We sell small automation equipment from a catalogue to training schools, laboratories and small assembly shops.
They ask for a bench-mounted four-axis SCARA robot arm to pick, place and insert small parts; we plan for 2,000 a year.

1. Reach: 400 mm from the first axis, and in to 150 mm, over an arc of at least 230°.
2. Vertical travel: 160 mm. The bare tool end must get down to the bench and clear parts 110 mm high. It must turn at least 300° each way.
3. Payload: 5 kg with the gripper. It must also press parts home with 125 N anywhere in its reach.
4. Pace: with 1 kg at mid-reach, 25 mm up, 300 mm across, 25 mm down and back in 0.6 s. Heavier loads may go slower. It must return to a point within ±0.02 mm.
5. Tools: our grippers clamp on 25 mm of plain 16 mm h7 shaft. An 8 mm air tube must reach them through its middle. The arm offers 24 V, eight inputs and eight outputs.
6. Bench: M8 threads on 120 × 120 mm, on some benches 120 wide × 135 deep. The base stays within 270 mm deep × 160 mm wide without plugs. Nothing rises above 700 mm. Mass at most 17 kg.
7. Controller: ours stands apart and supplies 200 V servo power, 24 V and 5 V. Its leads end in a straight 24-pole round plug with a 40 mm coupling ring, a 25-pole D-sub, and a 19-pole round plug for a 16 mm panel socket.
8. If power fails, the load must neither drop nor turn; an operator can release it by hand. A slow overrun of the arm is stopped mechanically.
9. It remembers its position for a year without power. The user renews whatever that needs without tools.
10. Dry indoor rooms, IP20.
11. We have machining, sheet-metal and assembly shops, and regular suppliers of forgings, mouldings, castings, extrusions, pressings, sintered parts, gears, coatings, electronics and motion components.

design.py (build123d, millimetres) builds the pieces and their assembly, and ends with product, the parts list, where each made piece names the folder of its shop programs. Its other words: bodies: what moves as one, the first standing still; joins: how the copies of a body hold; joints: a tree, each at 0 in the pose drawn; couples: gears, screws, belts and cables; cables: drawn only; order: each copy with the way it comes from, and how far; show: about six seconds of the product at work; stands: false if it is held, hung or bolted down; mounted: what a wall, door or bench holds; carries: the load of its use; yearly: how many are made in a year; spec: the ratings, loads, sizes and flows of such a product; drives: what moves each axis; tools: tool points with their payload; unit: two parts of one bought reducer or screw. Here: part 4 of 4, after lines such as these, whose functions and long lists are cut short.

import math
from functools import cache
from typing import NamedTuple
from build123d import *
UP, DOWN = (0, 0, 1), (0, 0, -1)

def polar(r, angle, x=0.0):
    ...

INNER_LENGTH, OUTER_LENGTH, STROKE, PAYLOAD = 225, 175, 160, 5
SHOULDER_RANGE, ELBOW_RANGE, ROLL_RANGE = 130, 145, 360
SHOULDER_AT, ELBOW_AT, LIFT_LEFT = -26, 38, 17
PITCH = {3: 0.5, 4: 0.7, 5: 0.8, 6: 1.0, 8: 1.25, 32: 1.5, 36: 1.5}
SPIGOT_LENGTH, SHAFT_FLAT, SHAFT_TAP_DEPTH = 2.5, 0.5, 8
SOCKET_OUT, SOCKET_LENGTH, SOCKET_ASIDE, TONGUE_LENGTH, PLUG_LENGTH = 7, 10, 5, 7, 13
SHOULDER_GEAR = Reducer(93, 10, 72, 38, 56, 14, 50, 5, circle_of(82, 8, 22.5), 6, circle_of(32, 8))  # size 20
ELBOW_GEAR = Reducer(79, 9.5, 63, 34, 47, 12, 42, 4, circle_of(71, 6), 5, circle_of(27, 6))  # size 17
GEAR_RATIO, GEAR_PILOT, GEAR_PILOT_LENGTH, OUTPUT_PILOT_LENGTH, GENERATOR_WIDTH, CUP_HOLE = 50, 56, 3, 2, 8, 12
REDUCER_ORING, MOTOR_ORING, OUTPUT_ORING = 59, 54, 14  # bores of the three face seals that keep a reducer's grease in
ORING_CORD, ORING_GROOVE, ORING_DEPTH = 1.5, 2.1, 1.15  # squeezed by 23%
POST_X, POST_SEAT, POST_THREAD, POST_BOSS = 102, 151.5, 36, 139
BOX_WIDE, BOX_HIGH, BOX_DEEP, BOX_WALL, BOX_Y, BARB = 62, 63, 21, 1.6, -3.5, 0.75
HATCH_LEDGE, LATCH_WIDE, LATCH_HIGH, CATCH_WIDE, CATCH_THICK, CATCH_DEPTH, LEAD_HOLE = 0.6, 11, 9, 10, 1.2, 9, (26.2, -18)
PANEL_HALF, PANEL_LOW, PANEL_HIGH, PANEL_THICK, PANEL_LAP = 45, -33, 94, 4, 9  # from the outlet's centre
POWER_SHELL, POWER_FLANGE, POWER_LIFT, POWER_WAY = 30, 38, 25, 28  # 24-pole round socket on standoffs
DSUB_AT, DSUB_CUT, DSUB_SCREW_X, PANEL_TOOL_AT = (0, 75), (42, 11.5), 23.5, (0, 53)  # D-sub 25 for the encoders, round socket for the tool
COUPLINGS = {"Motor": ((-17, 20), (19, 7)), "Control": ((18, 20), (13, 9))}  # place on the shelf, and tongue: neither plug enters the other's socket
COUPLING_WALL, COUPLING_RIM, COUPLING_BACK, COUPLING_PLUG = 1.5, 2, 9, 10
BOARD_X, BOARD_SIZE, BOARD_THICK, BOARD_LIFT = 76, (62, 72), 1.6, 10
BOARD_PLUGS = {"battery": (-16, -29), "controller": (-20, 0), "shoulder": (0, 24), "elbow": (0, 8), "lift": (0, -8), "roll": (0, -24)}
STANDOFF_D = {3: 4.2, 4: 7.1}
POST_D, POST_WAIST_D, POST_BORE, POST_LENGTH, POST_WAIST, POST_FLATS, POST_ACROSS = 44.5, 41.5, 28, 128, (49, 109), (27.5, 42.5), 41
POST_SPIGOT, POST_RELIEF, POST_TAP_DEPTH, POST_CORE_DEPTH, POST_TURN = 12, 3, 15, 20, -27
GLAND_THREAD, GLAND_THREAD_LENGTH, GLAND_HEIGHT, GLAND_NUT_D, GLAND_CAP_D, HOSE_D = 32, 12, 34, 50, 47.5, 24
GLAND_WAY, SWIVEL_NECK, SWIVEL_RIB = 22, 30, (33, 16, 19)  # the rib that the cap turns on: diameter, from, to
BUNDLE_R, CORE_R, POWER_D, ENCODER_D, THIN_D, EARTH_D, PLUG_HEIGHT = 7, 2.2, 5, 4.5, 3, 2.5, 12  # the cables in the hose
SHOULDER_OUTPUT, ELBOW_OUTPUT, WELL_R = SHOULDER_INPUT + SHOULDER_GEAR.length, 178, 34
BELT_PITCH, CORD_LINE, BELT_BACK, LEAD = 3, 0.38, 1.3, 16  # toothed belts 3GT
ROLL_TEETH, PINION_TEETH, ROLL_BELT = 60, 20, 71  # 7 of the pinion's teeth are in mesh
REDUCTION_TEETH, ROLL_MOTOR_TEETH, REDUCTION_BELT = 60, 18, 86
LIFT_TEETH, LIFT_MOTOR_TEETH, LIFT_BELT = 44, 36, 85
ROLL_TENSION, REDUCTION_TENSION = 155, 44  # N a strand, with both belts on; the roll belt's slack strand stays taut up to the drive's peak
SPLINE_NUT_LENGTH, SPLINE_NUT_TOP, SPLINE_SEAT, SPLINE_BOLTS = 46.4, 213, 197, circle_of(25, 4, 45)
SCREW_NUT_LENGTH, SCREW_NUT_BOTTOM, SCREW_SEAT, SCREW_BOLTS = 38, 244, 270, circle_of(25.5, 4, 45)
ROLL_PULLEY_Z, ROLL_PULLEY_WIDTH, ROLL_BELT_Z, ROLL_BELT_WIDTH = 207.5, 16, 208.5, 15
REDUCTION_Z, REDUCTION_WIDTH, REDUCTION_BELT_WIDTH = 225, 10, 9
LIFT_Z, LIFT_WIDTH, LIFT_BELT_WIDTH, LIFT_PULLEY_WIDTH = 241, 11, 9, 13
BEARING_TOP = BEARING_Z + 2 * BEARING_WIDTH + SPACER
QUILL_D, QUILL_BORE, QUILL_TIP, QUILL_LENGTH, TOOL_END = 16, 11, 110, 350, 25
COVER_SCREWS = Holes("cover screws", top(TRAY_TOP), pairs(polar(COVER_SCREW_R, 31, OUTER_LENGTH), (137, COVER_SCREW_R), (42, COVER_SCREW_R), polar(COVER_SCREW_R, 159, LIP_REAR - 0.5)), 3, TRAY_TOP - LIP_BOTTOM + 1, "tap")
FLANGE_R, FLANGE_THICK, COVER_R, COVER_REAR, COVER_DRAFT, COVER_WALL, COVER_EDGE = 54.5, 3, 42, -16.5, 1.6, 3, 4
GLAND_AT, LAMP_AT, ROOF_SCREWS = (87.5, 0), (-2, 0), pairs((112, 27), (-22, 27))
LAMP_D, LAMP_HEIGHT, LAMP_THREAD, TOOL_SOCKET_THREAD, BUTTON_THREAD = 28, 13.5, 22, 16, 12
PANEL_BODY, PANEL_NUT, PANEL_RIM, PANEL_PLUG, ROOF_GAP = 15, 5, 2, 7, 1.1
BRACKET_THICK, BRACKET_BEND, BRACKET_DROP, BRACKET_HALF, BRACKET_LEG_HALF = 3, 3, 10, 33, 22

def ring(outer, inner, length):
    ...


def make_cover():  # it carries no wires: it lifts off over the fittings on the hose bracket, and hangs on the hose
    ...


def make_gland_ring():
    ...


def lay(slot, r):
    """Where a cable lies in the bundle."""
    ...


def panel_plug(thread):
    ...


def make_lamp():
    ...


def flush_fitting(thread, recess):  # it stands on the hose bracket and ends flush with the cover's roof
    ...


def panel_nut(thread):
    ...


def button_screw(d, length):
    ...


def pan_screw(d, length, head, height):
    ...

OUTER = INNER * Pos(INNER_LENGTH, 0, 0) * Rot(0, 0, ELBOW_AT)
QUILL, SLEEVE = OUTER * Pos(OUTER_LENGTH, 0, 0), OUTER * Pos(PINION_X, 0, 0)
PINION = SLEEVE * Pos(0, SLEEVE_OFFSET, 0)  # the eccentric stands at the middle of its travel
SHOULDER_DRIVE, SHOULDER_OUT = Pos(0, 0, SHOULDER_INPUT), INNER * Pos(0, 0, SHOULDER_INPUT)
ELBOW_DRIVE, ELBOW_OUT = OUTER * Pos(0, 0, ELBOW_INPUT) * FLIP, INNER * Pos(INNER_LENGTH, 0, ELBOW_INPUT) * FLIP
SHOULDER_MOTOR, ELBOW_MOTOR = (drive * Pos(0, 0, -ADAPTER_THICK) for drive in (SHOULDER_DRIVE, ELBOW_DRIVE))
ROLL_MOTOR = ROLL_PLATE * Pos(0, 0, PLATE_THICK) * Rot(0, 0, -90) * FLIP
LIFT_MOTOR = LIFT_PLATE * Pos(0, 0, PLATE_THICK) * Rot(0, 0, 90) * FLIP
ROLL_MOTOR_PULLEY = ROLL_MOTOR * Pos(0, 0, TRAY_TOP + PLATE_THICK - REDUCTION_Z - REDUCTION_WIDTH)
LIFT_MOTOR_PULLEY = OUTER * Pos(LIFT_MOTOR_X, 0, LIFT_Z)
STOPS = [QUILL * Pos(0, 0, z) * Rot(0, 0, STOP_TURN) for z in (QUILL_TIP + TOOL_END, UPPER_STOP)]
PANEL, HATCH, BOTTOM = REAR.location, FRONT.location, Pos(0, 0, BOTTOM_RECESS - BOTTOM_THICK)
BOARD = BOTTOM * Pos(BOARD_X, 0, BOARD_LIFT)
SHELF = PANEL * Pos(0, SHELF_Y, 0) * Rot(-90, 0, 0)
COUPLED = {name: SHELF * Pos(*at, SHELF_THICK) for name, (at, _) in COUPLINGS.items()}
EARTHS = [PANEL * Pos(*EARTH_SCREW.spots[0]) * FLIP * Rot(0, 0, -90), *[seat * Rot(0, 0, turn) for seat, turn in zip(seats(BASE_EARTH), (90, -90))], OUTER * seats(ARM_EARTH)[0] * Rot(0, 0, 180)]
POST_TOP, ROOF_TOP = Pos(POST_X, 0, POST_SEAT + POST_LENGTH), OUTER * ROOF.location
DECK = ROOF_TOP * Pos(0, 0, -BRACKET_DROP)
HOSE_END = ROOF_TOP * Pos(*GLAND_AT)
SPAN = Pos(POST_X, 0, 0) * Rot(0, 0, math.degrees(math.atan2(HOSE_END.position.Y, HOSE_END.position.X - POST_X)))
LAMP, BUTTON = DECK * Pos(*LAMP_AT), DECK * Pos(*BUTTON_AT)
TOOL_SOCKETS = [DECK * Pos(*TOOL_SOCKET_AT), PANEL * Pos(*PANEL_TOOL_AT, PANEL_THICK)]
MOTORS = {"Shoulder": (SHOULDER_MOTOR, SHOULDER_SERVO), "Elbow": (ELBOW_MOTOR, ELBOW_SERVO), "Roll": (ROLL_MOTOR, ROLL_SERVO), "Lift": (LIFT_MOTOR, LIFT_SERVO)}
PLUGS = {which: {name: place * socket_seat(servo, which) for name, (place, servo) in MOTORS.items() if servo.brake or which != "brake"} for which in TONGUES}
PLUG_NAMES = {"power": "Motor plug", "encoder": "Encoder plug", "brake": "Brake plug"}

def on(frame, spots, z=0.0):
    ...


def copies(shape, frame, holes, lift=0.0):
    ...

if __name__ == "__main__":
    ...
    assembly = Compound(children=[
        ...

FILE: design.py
        DECK * Pos(*GLAND_AT) * make_gland_ring(),  # Gland ring-1
        *[p * ring(STANDOFF_D[4], 4, 10) for p in on(DECK, ROOF_SCREWS, -BRACKET_THICK)],  # Roof standoff
        OUTER * make_cover(),  # Cover-1
        *copies(pan_screw(3, 8, 5.6, 2.4), OUTER, COVER_SCREWS, FLANGE_THICK),  # Cover screw
        *[p * button_screw(4, 10) for p in on(ROOF_TOP, ROOF_SCREWS)],  # Roof screw
        LAMP * make_lamp(),  # Lamp-1
        LAMP * Pos(0, 0, -BRACKET_THICK) * panel_nut(LAMP_THREAD),  # Lamp nut-1
        LAMP * panel_plug(LAMP_THREAD),  # Lamp plug-1
        *[p * flush_fitting(TOOL_SOCKET_THREAD, 3) for p in TOOL_SOCKETS],  # Tool socket
        *[p * Pos(0, 0, -sheet) * panel_nut(TOOL_SOCKET_THREAD) for p, sheet in zip(TOOL_SOCKETS, (BRACKET_THICK, PANEL_THICK))],  # Tool socket nut
        *[p * panel_plug(TOOL_SOCKET_THREAD) for p in TOOL_SOCKETS],  # Tool socket plug
        BUTTON * flush_fitting(BUTTON_THREAD, 0.5),  # Brake button-1
        BUTTON * Pos(0, 0, -BRACKET_THICK) * panel_nut(BUTTON_THREAD),  # Brake button nut-1
        BUTTON * panel_plug(BUTTON_THREAD),  # Brake button plug-1
    ])


# ================================================================ the product
def point(frame, *at):
    return [round(v, 2) for v in (frame * Pos(*at)).position]


def heading(frame, *way):
    return [round(v, 4) for v in ((frame * Pos(*way)).position - frame.position).normalized()]


def some(name, first, last=None):
    """The copies first to last, or 1 to first."""
    return [f"{name}-{k}" for k in (range(first, last + 1) if last else range(1, first + 1))]

def made(name, material, finish, **more):
    return {name: {"folder": name.lower().replace(" ", "_"), "material": material, "finish": finish, **more}}


def bought(name, what, finish=None, grams=None, **more):
    return {name: {"bought": what, **{key: value for key, value in (("finish", finish), ("grams", grams)) if value}, **more}}


def thread(d, start, end, male=False, at=(0, 0), pitch=None):
    return {"male": male, "d": d, "pitch": pitch or PITCH[d], "from": [*at, start], "to": [*at, end]}


def servo_parts(name, what, case, stator, rotor, bearing, encoder, brake=0):
    servo = MOTORS[name][1]
    tapped = {"threads": [thread(servo.end_thread, servo.shaft_length, servo.shaft_length - SHAFT_TAP_DEPTH)]} if servo.end_thread else {}
    return (bought(f"{name} motor", what, "black paint", case, material="aluminium") | bought(f"{name} stator", what, "copper", stator)
            | bought(f"{name} rotor", what, "steel", rotor, **tapped) | bought(f"{name} rotor bearing", what, "steel", bearing) | bought(f"{name} encoder", what, "dark grey plastic", encoder)
            | (bought(f"{name} brake", what, "blackened steel", brake) if servo.brake else {}))


def reducer_parts(name, what, gear, spline, bearing, cup, flange, generator):
    output = [thread(gear.output_bolt, gear.length, gear.length - gear.output_thick + 1, at=at) for at in gear.output_bolts]
    return (bought(f"{name} circular spline", what, "blackened steel", spline) | bought(f"{name} crossed roller bearing", what, "blackened steel", bearing)
            | bought(f"{name} lip seal", what, "black rubber", 3) | bought(f"{name} flexspline", what, "steel", cup) | bought(f"{name} output flange", what, "steel", flange, threads=output)
            | bought(f"{name} wave generator", what, "steel", generator) | bought(f"{name} Oldham insert", what, "steel", 18))


def toothed_belt(name, teeth, width, tension=None):
    setting = f", tensioned to {tension} N a strand" if tension else ""
    return bought(name, f"toothed belt 3GT, {teeth * BELT_PITCH} long, {width} wide{setting}", "black rubber", round(teeth * width / 130), material="rubber")


def panel_parts(name, what, finish, grams, d):
    return (bought(name, what, finish, grams, threads=[thread(d, 0, -9, True, pitch=1)])
            | bought(f"{name} nut", f"panel nut M{d} x 1", "black plastic", 2, threads=[thread(d, 0, -PANEL_NUT, pitch=1)])
            | bought(f"{name} plug", f"keyed round plug for the back of a {d} mm panel part, 30 V 1 A", "black plastic", 3))


def coupling_parts(name, what):
    return bought(f"{name} coupling", f"keyed panel socket, {what}", "black plastic", 4) | bought(f"{name} coupling plug", f"keyed plug, {what}", "black plastic", 4)


DIE_CAST, BAR, SHEET, FREE_CUTTING = "aluminium A380", "aluminium 6061-T6", "steel DC01", "free-cutting steel 11SMnPb30"
WHITE, BLUE = "#eeeeec", "#2650b4"
SCREW_SPLINE = "ball screw spline 16 x 16 lead, 350 long, with rotary nuts"
HOSE_FITTING = "rotary conduit fitting M32 x 1.5 for 24 mm hose"
SMALL_MOTOR = "AC servo motor 100 W 200 V 0.32 N m, 6000 rpm, 24 V brake, 17-bit absolute encoder"
SCREWS = {  # cap screws are grade 12.9; those in the drives, the set screws and the post go in with thread locker
    "ISO7380 M3x5": ["Guide screw", "Shelf screw"], "ISO7380 M3x8": ["End screw", "Bottom screw", "Connector plate screw", "Socket screw"], "ISO7380 M4x5": ["Plate earth screw"], "ISO7380 M4x6": ["Earth screw"],
    "ISO7380 M3x6": ["Rear cap screw", "Board screw"], "ISO7380 M3x10": ["Arm plate screw"], "ISO7380 M4x10": ["Roof screw"], "ISO7380 M5x12": ["Hub end screw"],
    "ISO7045 M3x6": ["Nose cap screw", "Bearing cap screw"], "ISO7045 M3x8": ["Cover screw"], "TAPPING 2.2x6.5": ["Holder screw"],
    "ISO4762 M3x8": ["Pulley screw"], "ISO4762 M3x10": ["Nut screw", "Nut guide screw"], "ISO4762 M3x16": ["Tension screw", "Reduction pulley screw"],
    "ISO4762 M4x10": ["Small motor screw", "Plate screw", "Bracket screw"], "ISO4762 M4x12": ["Housing screw"], "ISO4762 M4x16": ["Collar screw"],
    "ISO4762 M4x20": ["Elbow reducer bolt"], "ISO4762 M4x35": ["Pillar screw"], "ISO4762 M5x16": ["Large motor screw", "Elbow output screw"],
    "ISO4762 M5x30": ["Shoulder reducer bolt"], "ISO4762 M6x16": ["Shoulder output screw"], "ISO4762 M8x12": ["Buffer screw"], "ISO4026 M3x4": ["Pulley set screw"],
    "ISO4026 M4x6": ["Sleeve lock screw", "Hub set screw"], "ISO4762 M6x8": ["Port screw"], "NYLON M6": ["Port washer"],
    "ISO4032 M3": ["Lock nut"], "ISO7089 M4": ["Plate washer"], "ISO2338 3x10": ["Dowel"], "STANDOFF M3x10": ["Board standoff"], "STANDOFF M3x25": ["Socket standoff"], "STANDOFF M4x10": ["Roof standoff"],
    "BEARING 698": ["Bearing outer ring", "Bearing inner ring"], "CELL AA": ["Cell"],
    **{f"ORING {size}x{ORING_CORD}": [f"{name} O-ring"] for name, size in (("Reducer", REDUCER_ORING), ("Motor", MOTOR_ORING), ("Output", OUTPUT_ORING))}}
BRIGHT = ("Roof screw", "Cover screw", "Nose cap screw", "Bearing cap screw", "Collar screw", "Arm plate screw", "Connector plate screw", "Socket screw", "Rear cap screw")
PIECES = [
    made("Base", DIE_CAST, f"{WHITE} paint", threads=[thread(POST_THREAD, POST_SEAT, POST_BOSS, at=(POST_X, 0))]),
    made("Inner arm", DIE_CAST, f"{WHITE} paint"),
    made("Outer arm", DIE_CAST, f"{BLUE} paint"),
    made("Nut housing", DIE_CAST, "aluminium"),
    made("Cover", "ABS", f"{WHITE} plastic"), made("Shoulder cap", "ABS", f"{WHITE} plastic"), made("Rear cap", "ABS", "#1b3a96 plastic"),
    made("Battery box", "ABS", "black plastic"), made("Hatch", "ABS", "black plastic"),
    made("Bottom plate", SHEET, "zinc steel"), made("Connector plate", SHEET, "zinc steel"), made("Arm plate", SHEET, f"{WHITE} paint"),
    made("Hose bracket", SHEET, "zinc steel"), made("Roll plate", SHEET, "zinc steel"), made("Lift plate", SHEET, "zinc steel"), made("Coupling shelf", SHEET, "zinc steel"),
    *[made(name, "stainless steel 304", "stainless steel") for name in ("Reduction guide", "Lift guide", "Nut guide", "End washer")],
    made("Post", "stainless steel 304", "stainless steel", threads=[thread(POST_THREAD, -POST_RELIEF, -POST_SPIGOT, True)]),
    made("Gland ring", "mild steel S235", "zinc steel"),
    made("Nose cap", BAR, "#1d55a8 paint"), made("Bearing cap", BAR, "#1d55a8 paint"),
    *[made(name, BAR, "aluminium") for name in ("Shoulder adapter", "Elbow adapter", "Roll pulley", "Lift pulley", "Reduction pulley", "Lift motor pulley", "Pillar")],
    *[made(name, "steel C45", "blackened steel") for name in ("Generator hub", "Reduction shaft", "Roll motor pulley")],
    *[made(name, FREE_CUTTING, "blackened steel") for name in ("Pinion guide", "Inner spacer", "Eccentric sleeve")],
    made("Stop collar", "steel C45", "nickel"),
    made("Buffer", "TPU", "black rubber"), made("Quill bumper", "rubber NBR", "black rubber"),
    made("Junction board", "FR4", "green plastic"),
    servo_parts("Shoulder", "AC servo motor 400 W 200 V 1.27 N m, 6000 rpm, oil seal, 17-bit absolute encoder", 300, 590, 290, 25, 70),
    servo_parts("Elbow", "AC servo motor 200 W 200 V 0.64 N m, 6500 rpm, oil seal, 17-bit absolute encoder", 250, 350, 180, 25, 70),
    *[servo_parts(name, SMALL_MOTOR, 110, 190, 110, 8, 40, 200) for name in ("Roll", "Lift")],
    reducer_parts("Shoulder", "strain wave reducer size 20, 50:1, with crossed roller bearing and Oldham coupling", SHOULDER_GEAR, 360, 270, 45, 215, 85),
    reducer_parts("Elbow", "strain wave reducer size 17, 50:1, with crossed roller bearing and Oldham coupling", ELBOW_GEAR, 250, 205, 30, 135, 57),
    bought("Quill", SCREW_SPLINE, "steel", 250), bought("Nut bearing", SCREW_SPLINE, "steel", 80),
    bought("Spline nut", SCREW_SPLINE, "steel", 110, threads=[thread(3, SPLINE_NUT_TOP - SPLINE_SEAT, SPLINE_NUT_TOP - SPLINE_SEAT - 7, at=at) for at in SPLINE_BOLTS]),
    bought("Screw nut", SCREW_SPLINE, "steel", 130, threads=[thread(3, SCREW_NUT_BOTTOM - SCREW_SEAT, SCREW_NUT_BOTTOM - SCREW_SEAT + 7, at=at) for at in SCREW_BOLTS]),
    toothed_belt("Roll belt", ROLL_BELT, ROLL_BELT_WIDTH, ROLL_TENSION), toothed_belt("Reduction belt", REDUCTION_BELT, REDUCTION_BELT_WIDTH, REDUCTION_TENSION),
    toothed_belt("Lift belt", LIFT_BELT, LIFT_BELT_WIDTH),
    bought("Circlip", "circlip DIN 471 19 x 1.2", "blackened steel", 1.3, material="spring steel"),
    bought("Bracket lock washer", "wedge-locking washer pair M4, DIN 25201-4", "zinc steel", 0.4, material="steel"),
    bought("Hose fitting", HOSE_FITTING, "#b9bcbf plastic", 22, material="PA6", threads=[thread(GLAND_THREAD, 0, -GLAND_THREAD_LENGTH, True)]),
    bought("Hose swivel", HOSE_FITTING, "#b9bcbf plastic", 26, material="PA6"),
    *[bought(name, f"slit multi-hole cable grommet for a {seat} mm bore, 12 cables", "black rubber", grams, material="rubber") for name, seat, grams in (("Post grommet", POST_BORE, 6), ("Fitting grommet", GLAND_WAY, 3))],
    panel_parts("Lamp", "LED pilot lamp 24 V 0.5 W, amber, 22 mm", "#e8650f plastic", 16, LAMP_THREAD),
    panel_parts("Tool socket", "round feed-through socket, 19 poles, 30 V 1 A, 16 mm", "nickel", 14, TOOL_SOCKET_THREAD),
    panel_parts("Brake button", "push button 24 V 2 A, shrouded, 12 mm", "stainless steel", 8, BUTTON_THREAD),
    bought("Power socket", "round flange socket, 24 poles, 250 V 13 A", "nickel", 70), bought("Signal socket", "D-sub socket, 25 poles, 3 A", "nickel", 14),
    coupling_parts("Motor", "12 poles, 250 V 5 A"), coupling_parts("Control", "8 poles, 30 V 3 A"),
    bought("Motor plug", "keyed servo power plug, 4 poles, 250 V 10 A", "black plastic", 4), bought("Encoder plug", "keyed servo encoder plug, 6 poles, 30 V 1 A", "black plastic", 3),
    bought("Brake plug", "keyed servo brake plug, 2 poles, 30 V 1 A", "black plastic", 2), bought("Earth lug", "ring terminal M4, serrated", "tin", 1),
    bought("Jack screw", "D-sub jack screw M3 x 5", "nickel", 1, threads=[thread(3, 0, -5, True)]),
    bought("Cell holder", "battery holder 3 x AA with leads", "black plastic", 14),
    *[bought(name, what, "stainless steel" if name in BRIGHT else None) for what, names in SCREWS.items() for name in names]]


def motor_fixed(name):
    return [f"{name} motor-1", f"{name} stator-1", *some(f"{name} rotor bearing", 2), f"{name} encoder-1"] + [f"{name} brake-1"] * (name in PLUGS["brake"])


def reducer_fixed(name):
    return [f"{name} circular spline-1", f"{name} crossed roller bearing-1", f"{name} lip seal-1"]


def reducer_output(name):
    return [f"{name} flexspline-1", f"{name} output flange-1"]


def generator(name, k):
    return [f"{name} rotor-1", f"{name} wave generator-1", f"{name} Oldham insert-1", f"Generator hub-{k}", f"Circlip-{k}", f"Hub end screw-{k}", *some("Hub set screw", 2 * k - 1, 2 * k)]


def plug_name(motor, which):
    return f"{PLUG_NAMES[which]}-{list(PLUGS[which]).index(motor) + 1}"


def plugs(motor):
    """A motor's plugs, each with the part that it goes into."""
    return {plug_name(motor, which): f"{motor} {'motor' if which == 'power' else which}-1" for which in PLUGS if motor in PLUGS[which]}


DECK_PARTS = ("Lamp", "Tool socket", "Brake button")
BODIES = {
    "base": ["Base-1"],
    "shoulder rotor": generator("Shoulder", 1),
    "inner arm": ["Inner arm-1", *reducer_output("Shoulder"), *reducer_output("Elbow"), *some("Shoulder output screw", 8), *some("Elbow output screw", 6),
                  *some("Output O-ring", 2), *some("Port washer", 2), *some("Port screw", 2), "Shoulder cap-1", "Arm plate-1", *some("Arm plate screw", 5), "Buffer screw-1", "Buffer-1"],
    "outer arm": ["Outer arm-1", "Buffer screw-2", "Buffer-2", "Elbow adapter-1", "Reducer O-ring-2", "Motor O-ring-2", *reducer_fixed("Elbow"), *some("Elbow reducer bolt", 6), *some("Large motor screw", 5, 8),
                  *[copy for name in ("Elbow", "Roll", "Lift") for copy in (*motor_fixed(name), *plugs(name))],
                  "Earth lug-4", "Earth screw-3", "Eccentric sleeve-1", "Sleeve lock screw-1", *some("Bearing outer ring", 2), "Bearing cap-1", *some("Bearing cap screw", 2), *some("Nut bearing", 2), *some("Nut screw", 12),
                  "Roll belt-1", "Reduction belt-1", "Lift belt-1", "Nut housing-1", *some("Dowel", 2), *some("Housing screw", 4), "Nose cap-1", *some("Nose cap screw", 4),
                  "Roll plate-1", "Lift plate-1", *some("Pillar", 2), *some("Small motor screw", 4), *some("Plate washer", 8), *some("Plate screw", 4), *some("Pillar screw", 4), *some("Tension screw", 2), *some("Lock nut", 2),
                  "Hose bracket-1", *some("Bracket lock washer", 4), *some("Bracket screw", 4), "Gland ring-1", *some("Roof standoff", 4), "Cover-1", *some("Cover screw", 8), *some("Roof screw", 4), "Hose fitting-2", "Fitting grommet-1",
                  *[f"{name}{part}-1" for name in DECK_PARTS for part in ("", " nut", " plug")]],
    "post swivel": ["Hose swivel-1"],
    "arm swivel": ["Hose swivel-2"],
    "elbow rotor": generator("Elbow", 2),
    "spline nut": ["Spline nut-1", "Roll pulley-1", *some("Pulley screw", 4)],
    "quill": ["Quill-1", *some("Stop collar", 2), *some("Collar screw", 2), "Quill bumper-1"],
    "screw nut": ["Screw nut-1", "Lift pulley-1", "Nut guide-1", *some("Nut guide screw", 4)],
    "lift rotor": ["Lift rotor-1", "Lift motor pulley-1", *some("Pulley set screw", 3, 4), "Lift guide-1", *some("Guide screw", 3)],
    "reduction shaft": ["Reduction shaft-1", *some("Bearing inner ring", 2), "Inner spacer-1", "Pinion guide-1", "Reduction pulley-1", *some("Reduction guide", 2), *some("Reduction pulley screw", 4), "End washer-1", "End screw-1"],
    "roll rotor": ["Roll rotor-1", "Roll motor pulley-1", *some("Pulley set screw", 2)]}


def joint(name, carrier, body, at, kind="hinge", **more):
    return {"name": name, "type": kind, "on": carrier, "moves": body, "at": at, "axis": list(UP), **more}


# ---------------------------------------------------------------- cables: only the hose shows
# The hose arches freely between its fittings; two of its points ride with the inner arm to give it that shape
HOSE = [(130, 553, 35), (272, 588.5, -11)]  # distance from the post, height and slope


def via(body, frame, at, way):
    return [body, point(frame, *at), heading(frame, *way)]


def arch(inward=0.0, aside=0.0, ends=("base", "outer arm")):
    """Through the hose from fitting to fitting, so far off its centre line."""
    over = [via("inner arm", SPAN * Pos(s, 0, z) * Rot(0, 90 - rise, 0), (inward, aside, 0), UP) for s, z, rise in HOSE]
    return [via(ends[0], SPAN, (inward, aside, POST_TOP.position.Z + GLAND_HEIGHT), UP), *over, via(ends[1], HOSE_END, (-inward, aside, GLAND_HEIGHT), DOWN)]


def harness(slot, r=BUNDLE_R):
    """One cable of the bundle, from under the post to under the hose bracket."""
    inward, aside = lay(slot, r)
    return [via("base", SPAN, (inward, aside, POST_BOSS - 1), UP), *arch(inward, aside), via("outer arm", HOSE_END, (-inward, aside, -GLAND_THREAD_LENGTH - 2), DOWN)]


def from_power(k, r=8.5):
    return [via("base", PANEL, (*polar(r, 60 * k), z), DOWN) for z in (POWER_LIFT - 10, PANEL_THICK)]


def to_coupling(name, x):
    return [via("base", COUPLED[name], (x, 0, -COUPLING_BACK), UP)]


def from_coupling(name, x, y=0.0):
    return [via("base", COUPLED[name], (x, y, COUPLING_RIM + COUPLING_PLUG), UP)]


def from_board(plug):
    return [via("base", BOARD, (*BOARD_PLUGS[plug], BOARD_THICK + PLUG_HEIGHT), UP)]


def into(motor, which, straight=0):
    body = "base" if motor == "Shoulder" else "outer arm"
    return [via(body, PLUGS[which][motor], (0, 0, PLUG_LENGTH + z), DOWN) for z in ([straight, 0] if straight else [0])]


def arm(at, way):
    return [via("outer arm", OUTER, at, way)]


def floor_run(at, way):
    return [via("base", Pos(), at, way)]


def lug_end(k, way):
    """way: 1 the wire leaves the lug, -1 it arrives."""
    return [via("outer arm" if k == 3 else "base", EARTHS[k], (14, 0, 2), (way, 0, 0))]


def under_deck(part):
    return [via("outer arm", part, (0, 0, -PANEL_BODY - PANEL_PLUG), UP)]


def cable(d, colour, route):
    return {"d": d, "finish": f"{colour} rubber", "through": route}


# Supplies. All but the cells' and the battery pack's come fused from the controller, whose amplifiers trip on overload, and whose two-channel stop circuit cuts the drives and drops both brakes:
#   200 V three-phase from four servo amplifiers, by the power socket: shoulder 2.5 A (8 peak), elbow 1.5 A (5), lift and roll 0.9 A (3) each; 4 x 0.5 mm2 to each motor, to those in the arm by the motor coupling
#   24 V 1 A, by the power socket and the control coupling: lift and roll brake 0.3 A each, lamp 20 mA, and the release button, on whose input the controller lifts the brakes; 2 x 0.2 mm2 to each
#   24 V 0.6 A from the battery pack, with a 1 A fuse, to both brakes by the same way; it takes the controller's place at the power socket when that is dead
#   5 V 0.6 A and four RS-485 pairs, by the signal socket to the junction board; 6 x 0.14 mm2 from there to each encoder
#   4.5 V 0.2 mA from three AA cells to the junction board, for the encoders' turn counters; a resistor limits a short to 20 mA, and a diode bars charging
#   24 V 1 A with 8 inputs and 8 outputs, from the base's tool socket to the arm's; 19 x 0.08 mm2
#   earth, 1.5 mm2, from the power socket to the connector plate and to the base, from the base to the outer arm, and in each motor cable; the inner arm holds nothing live
# Hose, fittings and the twelve cables in them are one harness, made on the bench: each end has a plug or lug that passes the post's bore.
# The hose turns in its fittings. A grommet grips the cables at the post's foot and another in the arm's fitting; between them they lie loose.
# The worst twist, 170 degrees, spreads over 0.8 m of robot cable that is rated for 360 degrees a metre.
CABLES = [
    cable(HOSE_D, "#1c1c1e", arch(ends=("post swivel", "arm swivel"))),
    cable(POWER_D, "orange", from_power(2) + floor_run((92, -17, 40), (-1, -0.2, -0.4)) + floor_run((52, -5, 28), (-1, 0, 0)) + into("Shoulder", "power", 13)),
    cable(ENCODER_D, "green", from_board("shoulder") + floor_run((61, 28, 41), (-1, 0.3, 0)) + floor_run((42, 33, 27), (-0.5, -0.1, -1)) + floor_run((35, 20, 15), (-0.1, -1, 0)) + into("Shoulder", "encoder")),
    *[cable(POWER_D, "orange", from_power(k) + to_coupling("Motor", x)) for k, x in ((3, -5), (4, 0), (5, 5))],
    cable(POWER_D, "grey", from_power(0) + to_coupling("Control", 0)),
    cable(POWER_D, "orange", from_coupling("Motor", -6) + harness(1) + arm((62, 8, 372), (-1, 0, -0.5)) + into("Elbow", "power", 50)),
    cable(ENCODER_D, "green", from_board("elbow") + harness(6) + arm((62, -4, 367), (-1, 0, -0.4)) + into("Elbow", "encoder", 26)),
    cable(POWER_D, "orange", from_coupling("Motor", 0) + harness(2) + into("Lift", "power", 62)),
    cable(ENCODER_D, "green", from_board("lift") + harness(3) + into("Lift", "encoder")),
    cable(POWER_D, "orange", from_coupling("Motor", 6) + harness(5) + into("Roll", "power", 62)),
    cable(ENCODER_D, "green", from_board("roll") + harness(4) + into("Roll", "encoder")),
    cable(THIN_D, "grey", from_coupling("Control", 2, 2) + harness(5, CORE_R) + into("Lift", "brake", 45)),
    cable(THIN_D, "grey", from_coupling("Control", -2, -2) + harness(3, CORE_R) + into("Roll", "brake", 45)),
    cable(THIN_D, "grey", from_coupling("Control", -2, 2) + harness(1, CORE_R) + arm((66, 10, 380), (-1, 0.2, -0.1)) + under_deck(BUTTON)),
    cable(THIN_D, "grey", from_coupling("Control", 2, -2) + harness(7, CORE_R) + arm((60, 0, 378), (-1, 0, -0.3)) + arm((20, 0, 368), (-1, 0, -0.1)) + under_deck(LAMP)),
    cable(POWER_D, "grey", [via("base", TOOL_SOCKETS[1], (0, 0, -PANEL_BODY - PANEL_PLUG), DOWN)] + floor_run((92, 4, 115), UP) + harness(7) + arm((66, -8, 377), (-1, -0.2, 0)) + under_deck(TOOL_SOCKETS[0])),
    cable(6, "green", [via("base", PANEL, (16, DSUB_AT[1], PANEL_THICK - 7), DOWN)] + floor_run((88, 18, 116), (-1, 0, 0)) + [via("base", BOARD, (*BOARD_PLUGS["controller"], BOARD_THICK + PLUG_HEIGHT), DOWN)]),
    cable(3, "red", [via("base", HATCH, (LEAD_HOLE[0] - 2.5, LEAD_HOLE[1], 8 - BOX_DEEP), DOWN), via("base", HATCH, (*LEAD_HOLE, -BOX_DEEP), DOWN)] + floor_run((-31, -34.5, 36), (0.9, -0.4, 0))
          + floor_run((30, -35, 40), (1, 0, 0)) + [via("base", BOARD, (*BOARD_PLUGS["battery"], BOARD_THICK + PLUG_HEIGHT), DOWN)]),
    cable(EARTH_D, "#9acd32", from_power(0, 0) + floor_run((104, -17, 50), (0, -1, 0)) + lug_end(0, -1)),
    cable(EARTH_D, "#9acd32", from_power(1) + floor_run((90, -4, 54), (-1, -0.4, 0.4)) + floor_run((70, -28, 85), (-0.2, -0.2, 1)) + floor_run((62, -33, 131), UP) + lug_end(1, -1)),
    cable(EARTH_D, "#9acd32", lug_end(2, 1) + floor_run((62, 33, 131), DOWN) + floor_run((78, 12, 112), (1, -1, 0)) + harness(0) + arm((62, 22, 372), (-1, 0.3, -0.5))
          + arm((12, 33, 320), (-0.2, 0, -1)) + arm((10, 34, 255), DOWN) + lug_end(3, -1)),
]


# ---------------------------------------------------------------- order of assembly
def put(what, way=UP, travel=40):
    return {"put": [what] if isinstance(what, str) else list(what), "from": list(way), "travel": travel}


def group(name, steps, way=UP, travel=60):
    return [{"group": name, "steps": [{"put": steps[0]["put"]}, *steps[1:]]}, put(f"@{name}", way, travel)]


def drive_motor(name, k, shaft):
    """A large motor with its hub and wave generator, ready to slide into the reducer."""
    drive, back = {1: SHOULDER_DRIVE, 2: ELBOW_DRIVE}[k], [-v for v in shaft]
    coupled = [put(f"Generator hub-{k}"), put(f"{name} Oldham insert-1", back, 20), put(f"{name} wave generator-1", back, 20), put(f"Circlip-{k}", back, 10)]
    return group(f"{name} motor", [
        put([*motor_fixed(name), f"{name} rotor-1"]), *group(f"{name} generator", coupled, shaft, 30), put(f"Hub end screw-{k}", shaft, 20),
        put(f"Hub set screw-{2 * k - 1}", heading(drive, 1, 0, 0), 20), put(f"Hub set screw-{2 * k}", heading(drive, 0, 1, 0), 20)], back, 60)


def small_motor(name, k, pulley, frame):
    return [put(f"{name} plate-1"), put([*motor_fixed(name), f"{name} rotor-1"]), put(some("Small motor screw", 2 * k - 1, 2 * k), UP, 120), *pulley,
            put(f"Pulley set screw-{2 * k - 1}", heading(frame, 1, 0, 0), 25), put(f"Pulley set screw-{2 * k}", heading(frame, 0, 1, 0), 25),
            put(f"Tension screw-{k}", heading(OUTER, -1, 0, 0), 25), put(f"Lock nut-{k}", heading(OUTER, 1, 0, 0), 15)]


def plug_in(motor, which):
    """A plug of the harness comes in from the nearer side, under the hose bracket."""
    side = math.copysign(60, (OUTER.inverse() * PLUGS[which][motor]).position.Y)
    return {"put": [plug_name(motor, which)], "path": [[0, 0, 12], [round(side * v, 2) for v in heading(OUTER, 0, 1, 0)]]}


def bearing(k):
    return [f"Bearing outer ring-{k}", f"Bearing inner ring-{k}"]


TO_FRONT, TO_REAR, INTO_BASE, OFF_SHELF = heading(HATCH, *UP), heading(PANEL, *UP), heading(PANEL, *DOWN), heading(SHELF, *UP)
OFF_ROOF, UNDER_ROOF = heading(DECK, *UP), heading(DECK, *DOWN)
ORDER = [
    put("Base-1"), put(some("Earth lug", 2, 3), DOWN, 150), put(some("Earth screw", 2), DOWN, 150),
    *group("shoulder drive", [  # built on the bench; it goes in, and comes out for service, from above
        put("Shoulder adapter-1"), put("Motor O-ring-1", DOWN, 10), *drive_motor("Shoulder", 1, UP), put(some("Large motor screw", 4), DOWN, 110), put(plugs("Shoulder"), DOWN, 15),
        put("Reducer O-ring-1"), put(reducer_fixed("Shoulder") + reducer_output("Shoulder"))], UP, 140),
    put(some("Shoulder reducer bolt", 8)),
    put("Post-1"), put(["Hose fitting-1", "Hose swivel-1"]), put("Post grommet-1", DOWN, 20),
    *group("battery box", [put("Battery box-1"), put("Cell holder-1", TO_FRONT), put(some("Holder screw", 2), TO_FRONT)], TO_FRONT),
    *group("connector plate", [  # the harness is plugged in just before the plate closes the base
        put("Connector plate-1"), put(some("Socket standoff", 4), INTO_BASE, 30), put(["Power socket-1", "Signal socket-1", "Tool socket-2"], TO_REAR), put(some("Socket screw", 4) + some("Jack screw", 2), TO_REAR),
        put(["Tool socket nut-2", "Earth lug-1"], INTO_BASE, 20), put("Plate earth screw-1", INTO_BASE, 20), put("Coupling shelf-1", INTO_BASE), put(some("Shelf screw", 2), INTO_BASE),
        put([f"{name} coupling-1" for name in COUPLINGS], OFF_SHELF, 12), put([f"{name} coupling plug-1" for name in COUPLINGS], OFF_SHELF, 10), put("Tool socket plug-2", INTO_BASE, 15)], TO_REAR),
    put(some("Connector plate screw", 6), TO_REAR), put("Rear cap-1", TO_REAR), put(some("Rear cap screw", 3), TO_REAR, 60),
    *group("bottom plate", [put("Bottom plate-1"), put(some("Board standoff", 4), DOWN, 15), put("Junction board-1"), put(some("Board screw", 4))], DOWN),
    put(some("Bottom screw", 6), DOWN, 20),
    *group("inner arm", [put("Inner arm-1"), put("Buffer screw-1", DOWN, 20), put("Buffer-1", DOWN, 20), put("Output O-ring-1", DOWN), put("Output O-ring-2")]),
    put(some("Shoulder output screw", 8)), put("Port washer-1"), put("Port screw-1"), put("Shoulder cap-1"),
    *group("outer arm", [
        put("Outer arm-1"), put("Buffer screw-2", DOWN), put("Buffer-2", DOWN),
        put(reducer_fixed("Elbow") + reducer_output("Elbow"), UP, 80), *group("elbow adapter", [put("Elbow adapter-1"), put("Reducer O-ring-2", DOWN, 10), put("Motor O-ring-2", UP, 10)]), put(some("Elbow reducer bolt", 6), UP, 60),
        *drive_motor("Elbow", 2, DOWN), put(some("Large motor screw", 5, 8), UP, 110), put("Earth lug-4"), put("Earth screw-3"),
        put("Eccentric sleeve-1", DOWN), *group("reduction shaft", [put("Reduction shaft-1"), put("Pinion guide-1", DOWN, 30), put(bearing(2), DOWN)]),
        put("Inner spacer-1", DOWN), put(bearing(1), DOWN), put("End washer-1", DOWN), put("End screw-1", DOWN),
        put(["Nut bearing-1", "Spline nut-1"], UP, 80), put(some("Nut screw", 6), UP, 60), put("Roll pulley-1"), put(some("Pulley screw", 4)), put("Roll belt-1"),
        # while the roll belt's spans lie open, the sleeve is turned until they ring at 810 Hz, and locked with 1.5 N m; the reduction belt's pull then brings the belt to its full tension
        put("Sleeve lock screw-1", heading(OUTER, 0, -1, 0)), put("Bearing cap-1", DOWN), put(some("Bearing cap screw", 2), DOWN),
        put("Reduction guide-1"), put("Reduction pulley-1"), put("Reduction belt-1"), put("Reduction guide-2"), put(some("Reduction pulley screw", 4)),
        *group("roll motor", small_motor("Roll", 1, [put("Roll motor pulley-1", DOWN, 30)], ROLL_MOTOR_PULLEY)),
        put(some("Plate washer", 4)), put(some("Plate screw", 4)), put(some("Dowel", 2)),
        *group("nut housing", [put("Nut housing-1"), put(["Nut bearing-2", "Screw nut-1"]), put(some("Nut screw", 7, 12)),  # these are tightened once the quill has run through
                               put("Lift pulley-1", DOWN), put("Lift belt-1", DOWN), put("Nut guide-1", DOWN), put(some("Nut guide screw", 4), DOWN)]),
        put(some("Housing screw", 4), UP, 60), put(some("Pillar", 2)),
        *group("lift motor", small_motor("Lift", 2, group("lift motor pulley", [put("Lift motor pulley-1"), put("Lift guide-1"), put(some("Guide screw", 3))], DOWN, 30), LIFT_MOTOR_PULLEY)),  # into the belt's loop
        put(some("Plate washer", 5, 8)), put(some("Pillar screw", 4)), put("Nose cap-1", DOWN), put(some("Nose cap screw", 4), DOWN),
        put("Quill-1", DOWN, 360), put("Quill bumper-1"), put("Stop collar-2"), put("Stop collar-1", DOWN), put(some("Collar screw", 2), heading(STOPS[0], 0, -1, 0), 30)], UP, 60),
    put(some("Elbow output screw", 6), DOWN), put("Port washer-2", DOWN), put("Port screw-2", DOWN), put("Arm plate-1", DOWN, 20), put(some("Arm plate screw", 5), DOWN, 20),
    *group("hose bracket", [put("Hose bracket-1"), put("Gland ring-1", OFF_ROOF, 20), put(some("Roof standoff", 4), UNDER_ROOF, 20),
                            put([f"{name}-1" for name in DECK_PARTS], OFF_ROOF), put([f"{name} nut-1" for name in DECK_PARTS], UNDER_ROOF, 25)], UP, 200),
    put(some("Bracket lock washer", 4), UP, 200), put(some("Bracket screw", 4), UP, 200), put(["Hose fitting-2", "Hose swivel-2"], OFF_ROOF), put("Fitting grommet-1", UNDER_ROOF, 14),
    *[plug_in(motor, which) for which, motors in PLUGS.items() for motor in motors if motor != "Shoulder"], put([f"{name} plug-1" for name in DECK_PARTS], UNDER_ROOF, 10),
    {"put": ["Cover-1"], "path": [[0, 0, 4], [round(36 * v, 2) for v in OFF_ROOF], [0, 0, 210]]},  # it comes down the hose, over the slanted fitting
    put(some("Cover screw", 8), UP, 20), put(some("Roof screw", 4), OFF_ROOF, 20),
    put(some("Cell", 3), TO_FRONT), put("Hatch-1", TO_FRONT)]

product = {
    "name": "Four-axis SCARA robot, 400 mm reach",
    "yearly": 2000,
    "pieces": {name: piece for entry in PIECES for name, piece in entry.items()},
    "bodies": BODIES,
    "joins": [["Battery box-1", "Base-1", "snap"], ["Hatch-1", "Battery box-1", "snap"], ["Shoulder cap-1", "Inner arm-1", "snap"], ["Gland ring-1", "Hose bracket-1", "weld"],
              ["Quill bumper-1", "Quill-1", "press"], ["Post grommet-1", "Post-1", "press"], ["Fitting grommet-1", "Hose fitting-2", "press"], *[[f"Buffer-{k}", f"Buffer screw-{k}", "press"] for k in (1, 2)],
              *[[copy, "Quill-1", "clamp"] for copy in some("Stop collar", 2)], *[[copy, "Cell holder-1", "snap"] for copy in some("Cell", 3)],
              *[[f"Circlip-{k}", f"Generator hub-{k}", "snap"] for k in (1, 2)], *[[f"{name} coupling-1", "Coupling shelf-1", "snap"] for name in COUPLINGS],
              *[[copy, "Connector plate-1", "press"] for copy in some("Socket standoff", 4)],
              *[[copy, "Bottom plate-1", "press"] for copy in some("Board standoff", 4)], *[[copy, "Hose bracket-1", "press"] for copy in some("Roof standoff", 4)],
              *[[copy, "Outer arm-1", "press"] for copy in some("Dowel", 2)], *[[copy, "Reduction shaft-1", "press"] for copy in some("Bearing inner ring", 2)],
              # each plug has a latch of its own, which is left out
              *[[plug, socket, "press"] for name in MOTORS for plug, socket in plugs(name).items()], ["Tool socket plug-2", "Tool socket-2", "press"],
              *[[f"{name} plug-1", f"{name}-1", "press"] for name in (*DECK_PARTS, "Motor coupling", "Control coupling")]],
    # The ranges are the controller's, which also keeps the folded arm out of the base and the post. Buffers and collars meet just beyond them.
    "joints": [
        joint("shoulder", "base", "inner arm", [0, 0, SHOULDER_OUTPUT], range=[-SHOULDER_RANGE - SHOULDER_AT, SHOULDER_RANGE - SHOULDER_AT]),
        joint("elbow", "inner arm", "outer arm", point(OUTER, 0, 0, ELBOW_OUTPUT), range=[-ELBOW_RANGE - ELBOW_AT, ELBOW_RANGE - ELBOW_AT]),
        joint("roll", "outer arm", "spline nut", point(QUILL, 0, 0, SPLINE_SEAT), range=[-ROLL_RANGE, ROLL_RANGE]),
        joint("lift", "spline nut", "quill", point(QUILL, 0, 0, SPLINE_SEAT), "slide", range=[LIFT_LEFT - STROKE, LIFT_LEFT]),
        joint("shoulder rotor", "base", "shoulder rotor", point(SHOULDER_MOTOR)),
        joint("elbow rotor", "outer arm", "elbow rotor", point(ELBOW_MOTOR)),
        joint("screw nut", "outer arm", "screw nut", point(QUILL, 0, 0, SCREW_SEAT)),
        joint("lift rotor", "outer arm", "lift rotor", point(LIFT_MOTOR)),
        joint("reduction shaft", "outer arm", "reduction shaft", point(PINION, 0, 0, BEARING_TOP)),
        joint("roll rotor", "outer arm", "roll rotor", point(ROLL_MOTOR)),
        joint("post swivel", "base", "post swivel", point(POST_TOP, 0, 0, SWIVEL_RIB[1])),
        joint("arm swivel", "outer arm", "arm swivel", point(HOSE_END, 0, 0, SWIVEL_RIB[1]), axis=OFF_ROOF)],
    "couples": [
        {"follows": "shoulder rotor", "drive": "shoulder", "ratio": -GEAR_RATIO, "between": ["Shoulder wave generator-1", "Shoulder flexspline-1"], "unit": True},
        {"follows": "elbow rotor", "drive": "elbow", "ratio": GEAR_RATIO, "between": ["Elbow wave generator-1", "Elbow flexspline-1"], "unit": True},
        {"follows": "screw nut", "drive": "lift", "ratio": -360 / LEAD, "between": ["Screw nut-1", "Quill-1"], "unit": True},
        {"follows": "lift rotor", "drive": "screw nut", "between": ["Lift motor pulley-1", "Lift pulley-1"], "belt": "Lift belt-1"},
        {"follows": "reduction shaft", "drive": "roll", "between": ["Reduction shaft-1", "Roll pulley-1"], "belt": "Roll belt-1"},
        {"follows": "roll rotor", "drive": "reduction shaft", "between": ["Roll motor pulley-1", "Reduction pulley-1"], "belt": "Reduction belt-1"}],

    # The motors are totally enclosed, and lose their heat through their flanges into the castings.
    # Shoulder and elbow are rated at their reducers' limits; lift and roll at the motor's torque times the ratio, less the losses.
    # The speeds hold up to 1 kg. Above it the controller slows shoulder and elbow, to 45% at 5 kg, so that the payload's centripetal force stays at 145 N.
    "drives": [
        {"joint": "shoulder", "by": ["Shoulder stator-1", "Shoulder rotor-1"], "rated": 25, "peak": 56, "speed": 672},
        {"joint": "elbow", "by": ["Elbow stator-1", "Elbow rotor-1"], "rated": 16, "peak": 34, "speed": 780},
        {"joint": "lift", "by": ["Lift stator-1", "Lift rotor-1"], "rated": 125, "peak": 375, "speed": 1120, "brake": True, "with": "roll"},
        {"joint": "roll", "by": ["Roll stator-1", "Roll rotor-1"], "rated": 2.9, "peak": 8.7, "speed": 1800, "brake": True}],
    "tools": [{"on": "Quill-1", "at": point(QUILL, 0, 0, QUILL_TIP), "payload_kg": PAYLOAD}],
    "cables": CABLES,
    "order": ORDER,
    "show": [
        {"move": {"lift": -85}, "seconds": 0.6}, {"move": {"lift": 10}, "seconds": 0.6},
        {"move": {"shoulder": 85, "elbow": 45, "roll": 180}, "seconds": 1.3}, {"move": {"lift": -85}, "seconds": 0.6}, {"move": {"lift": 10}, "seconds": 0.6},
        {"move": {"shoulder": -15, "elbow": -105, "roll": -200}, "seconds": 1.4}, {"move": {"shoulder": 0, "elbow": 0, "roll": 0, "lift": 0}, "seconds": 1}],
    "stands": False,
    "mounted": ["Base-1"],
    "carries": [{"on": ["Quill-1"], "newtons": round(9.81 * PAYLOAD)}],
    "spec": {"grams": 15000, "volts": 200, "ip": 20,
             "loads": [{"on": "Quill-1", "newtons": 125, "way": list(UP), "at": point(QUILL, 0, 0, QUILL_TIP)},  # pressing a part home
                       {"on": "Quill-1", "newtons": 85, "way": heading(OUTER, 0, 1, 0), "at": point(QUILL, 0, 0, QUILL_TIP)},
                       {"on": "Quill-1", "newtons": 145, "way": heading(OUTER, 1, 0, 0), "at": point(QUILL, 0, 0, QUILL_TIP)}]},  # its centripetal force, with both arms at speed
}
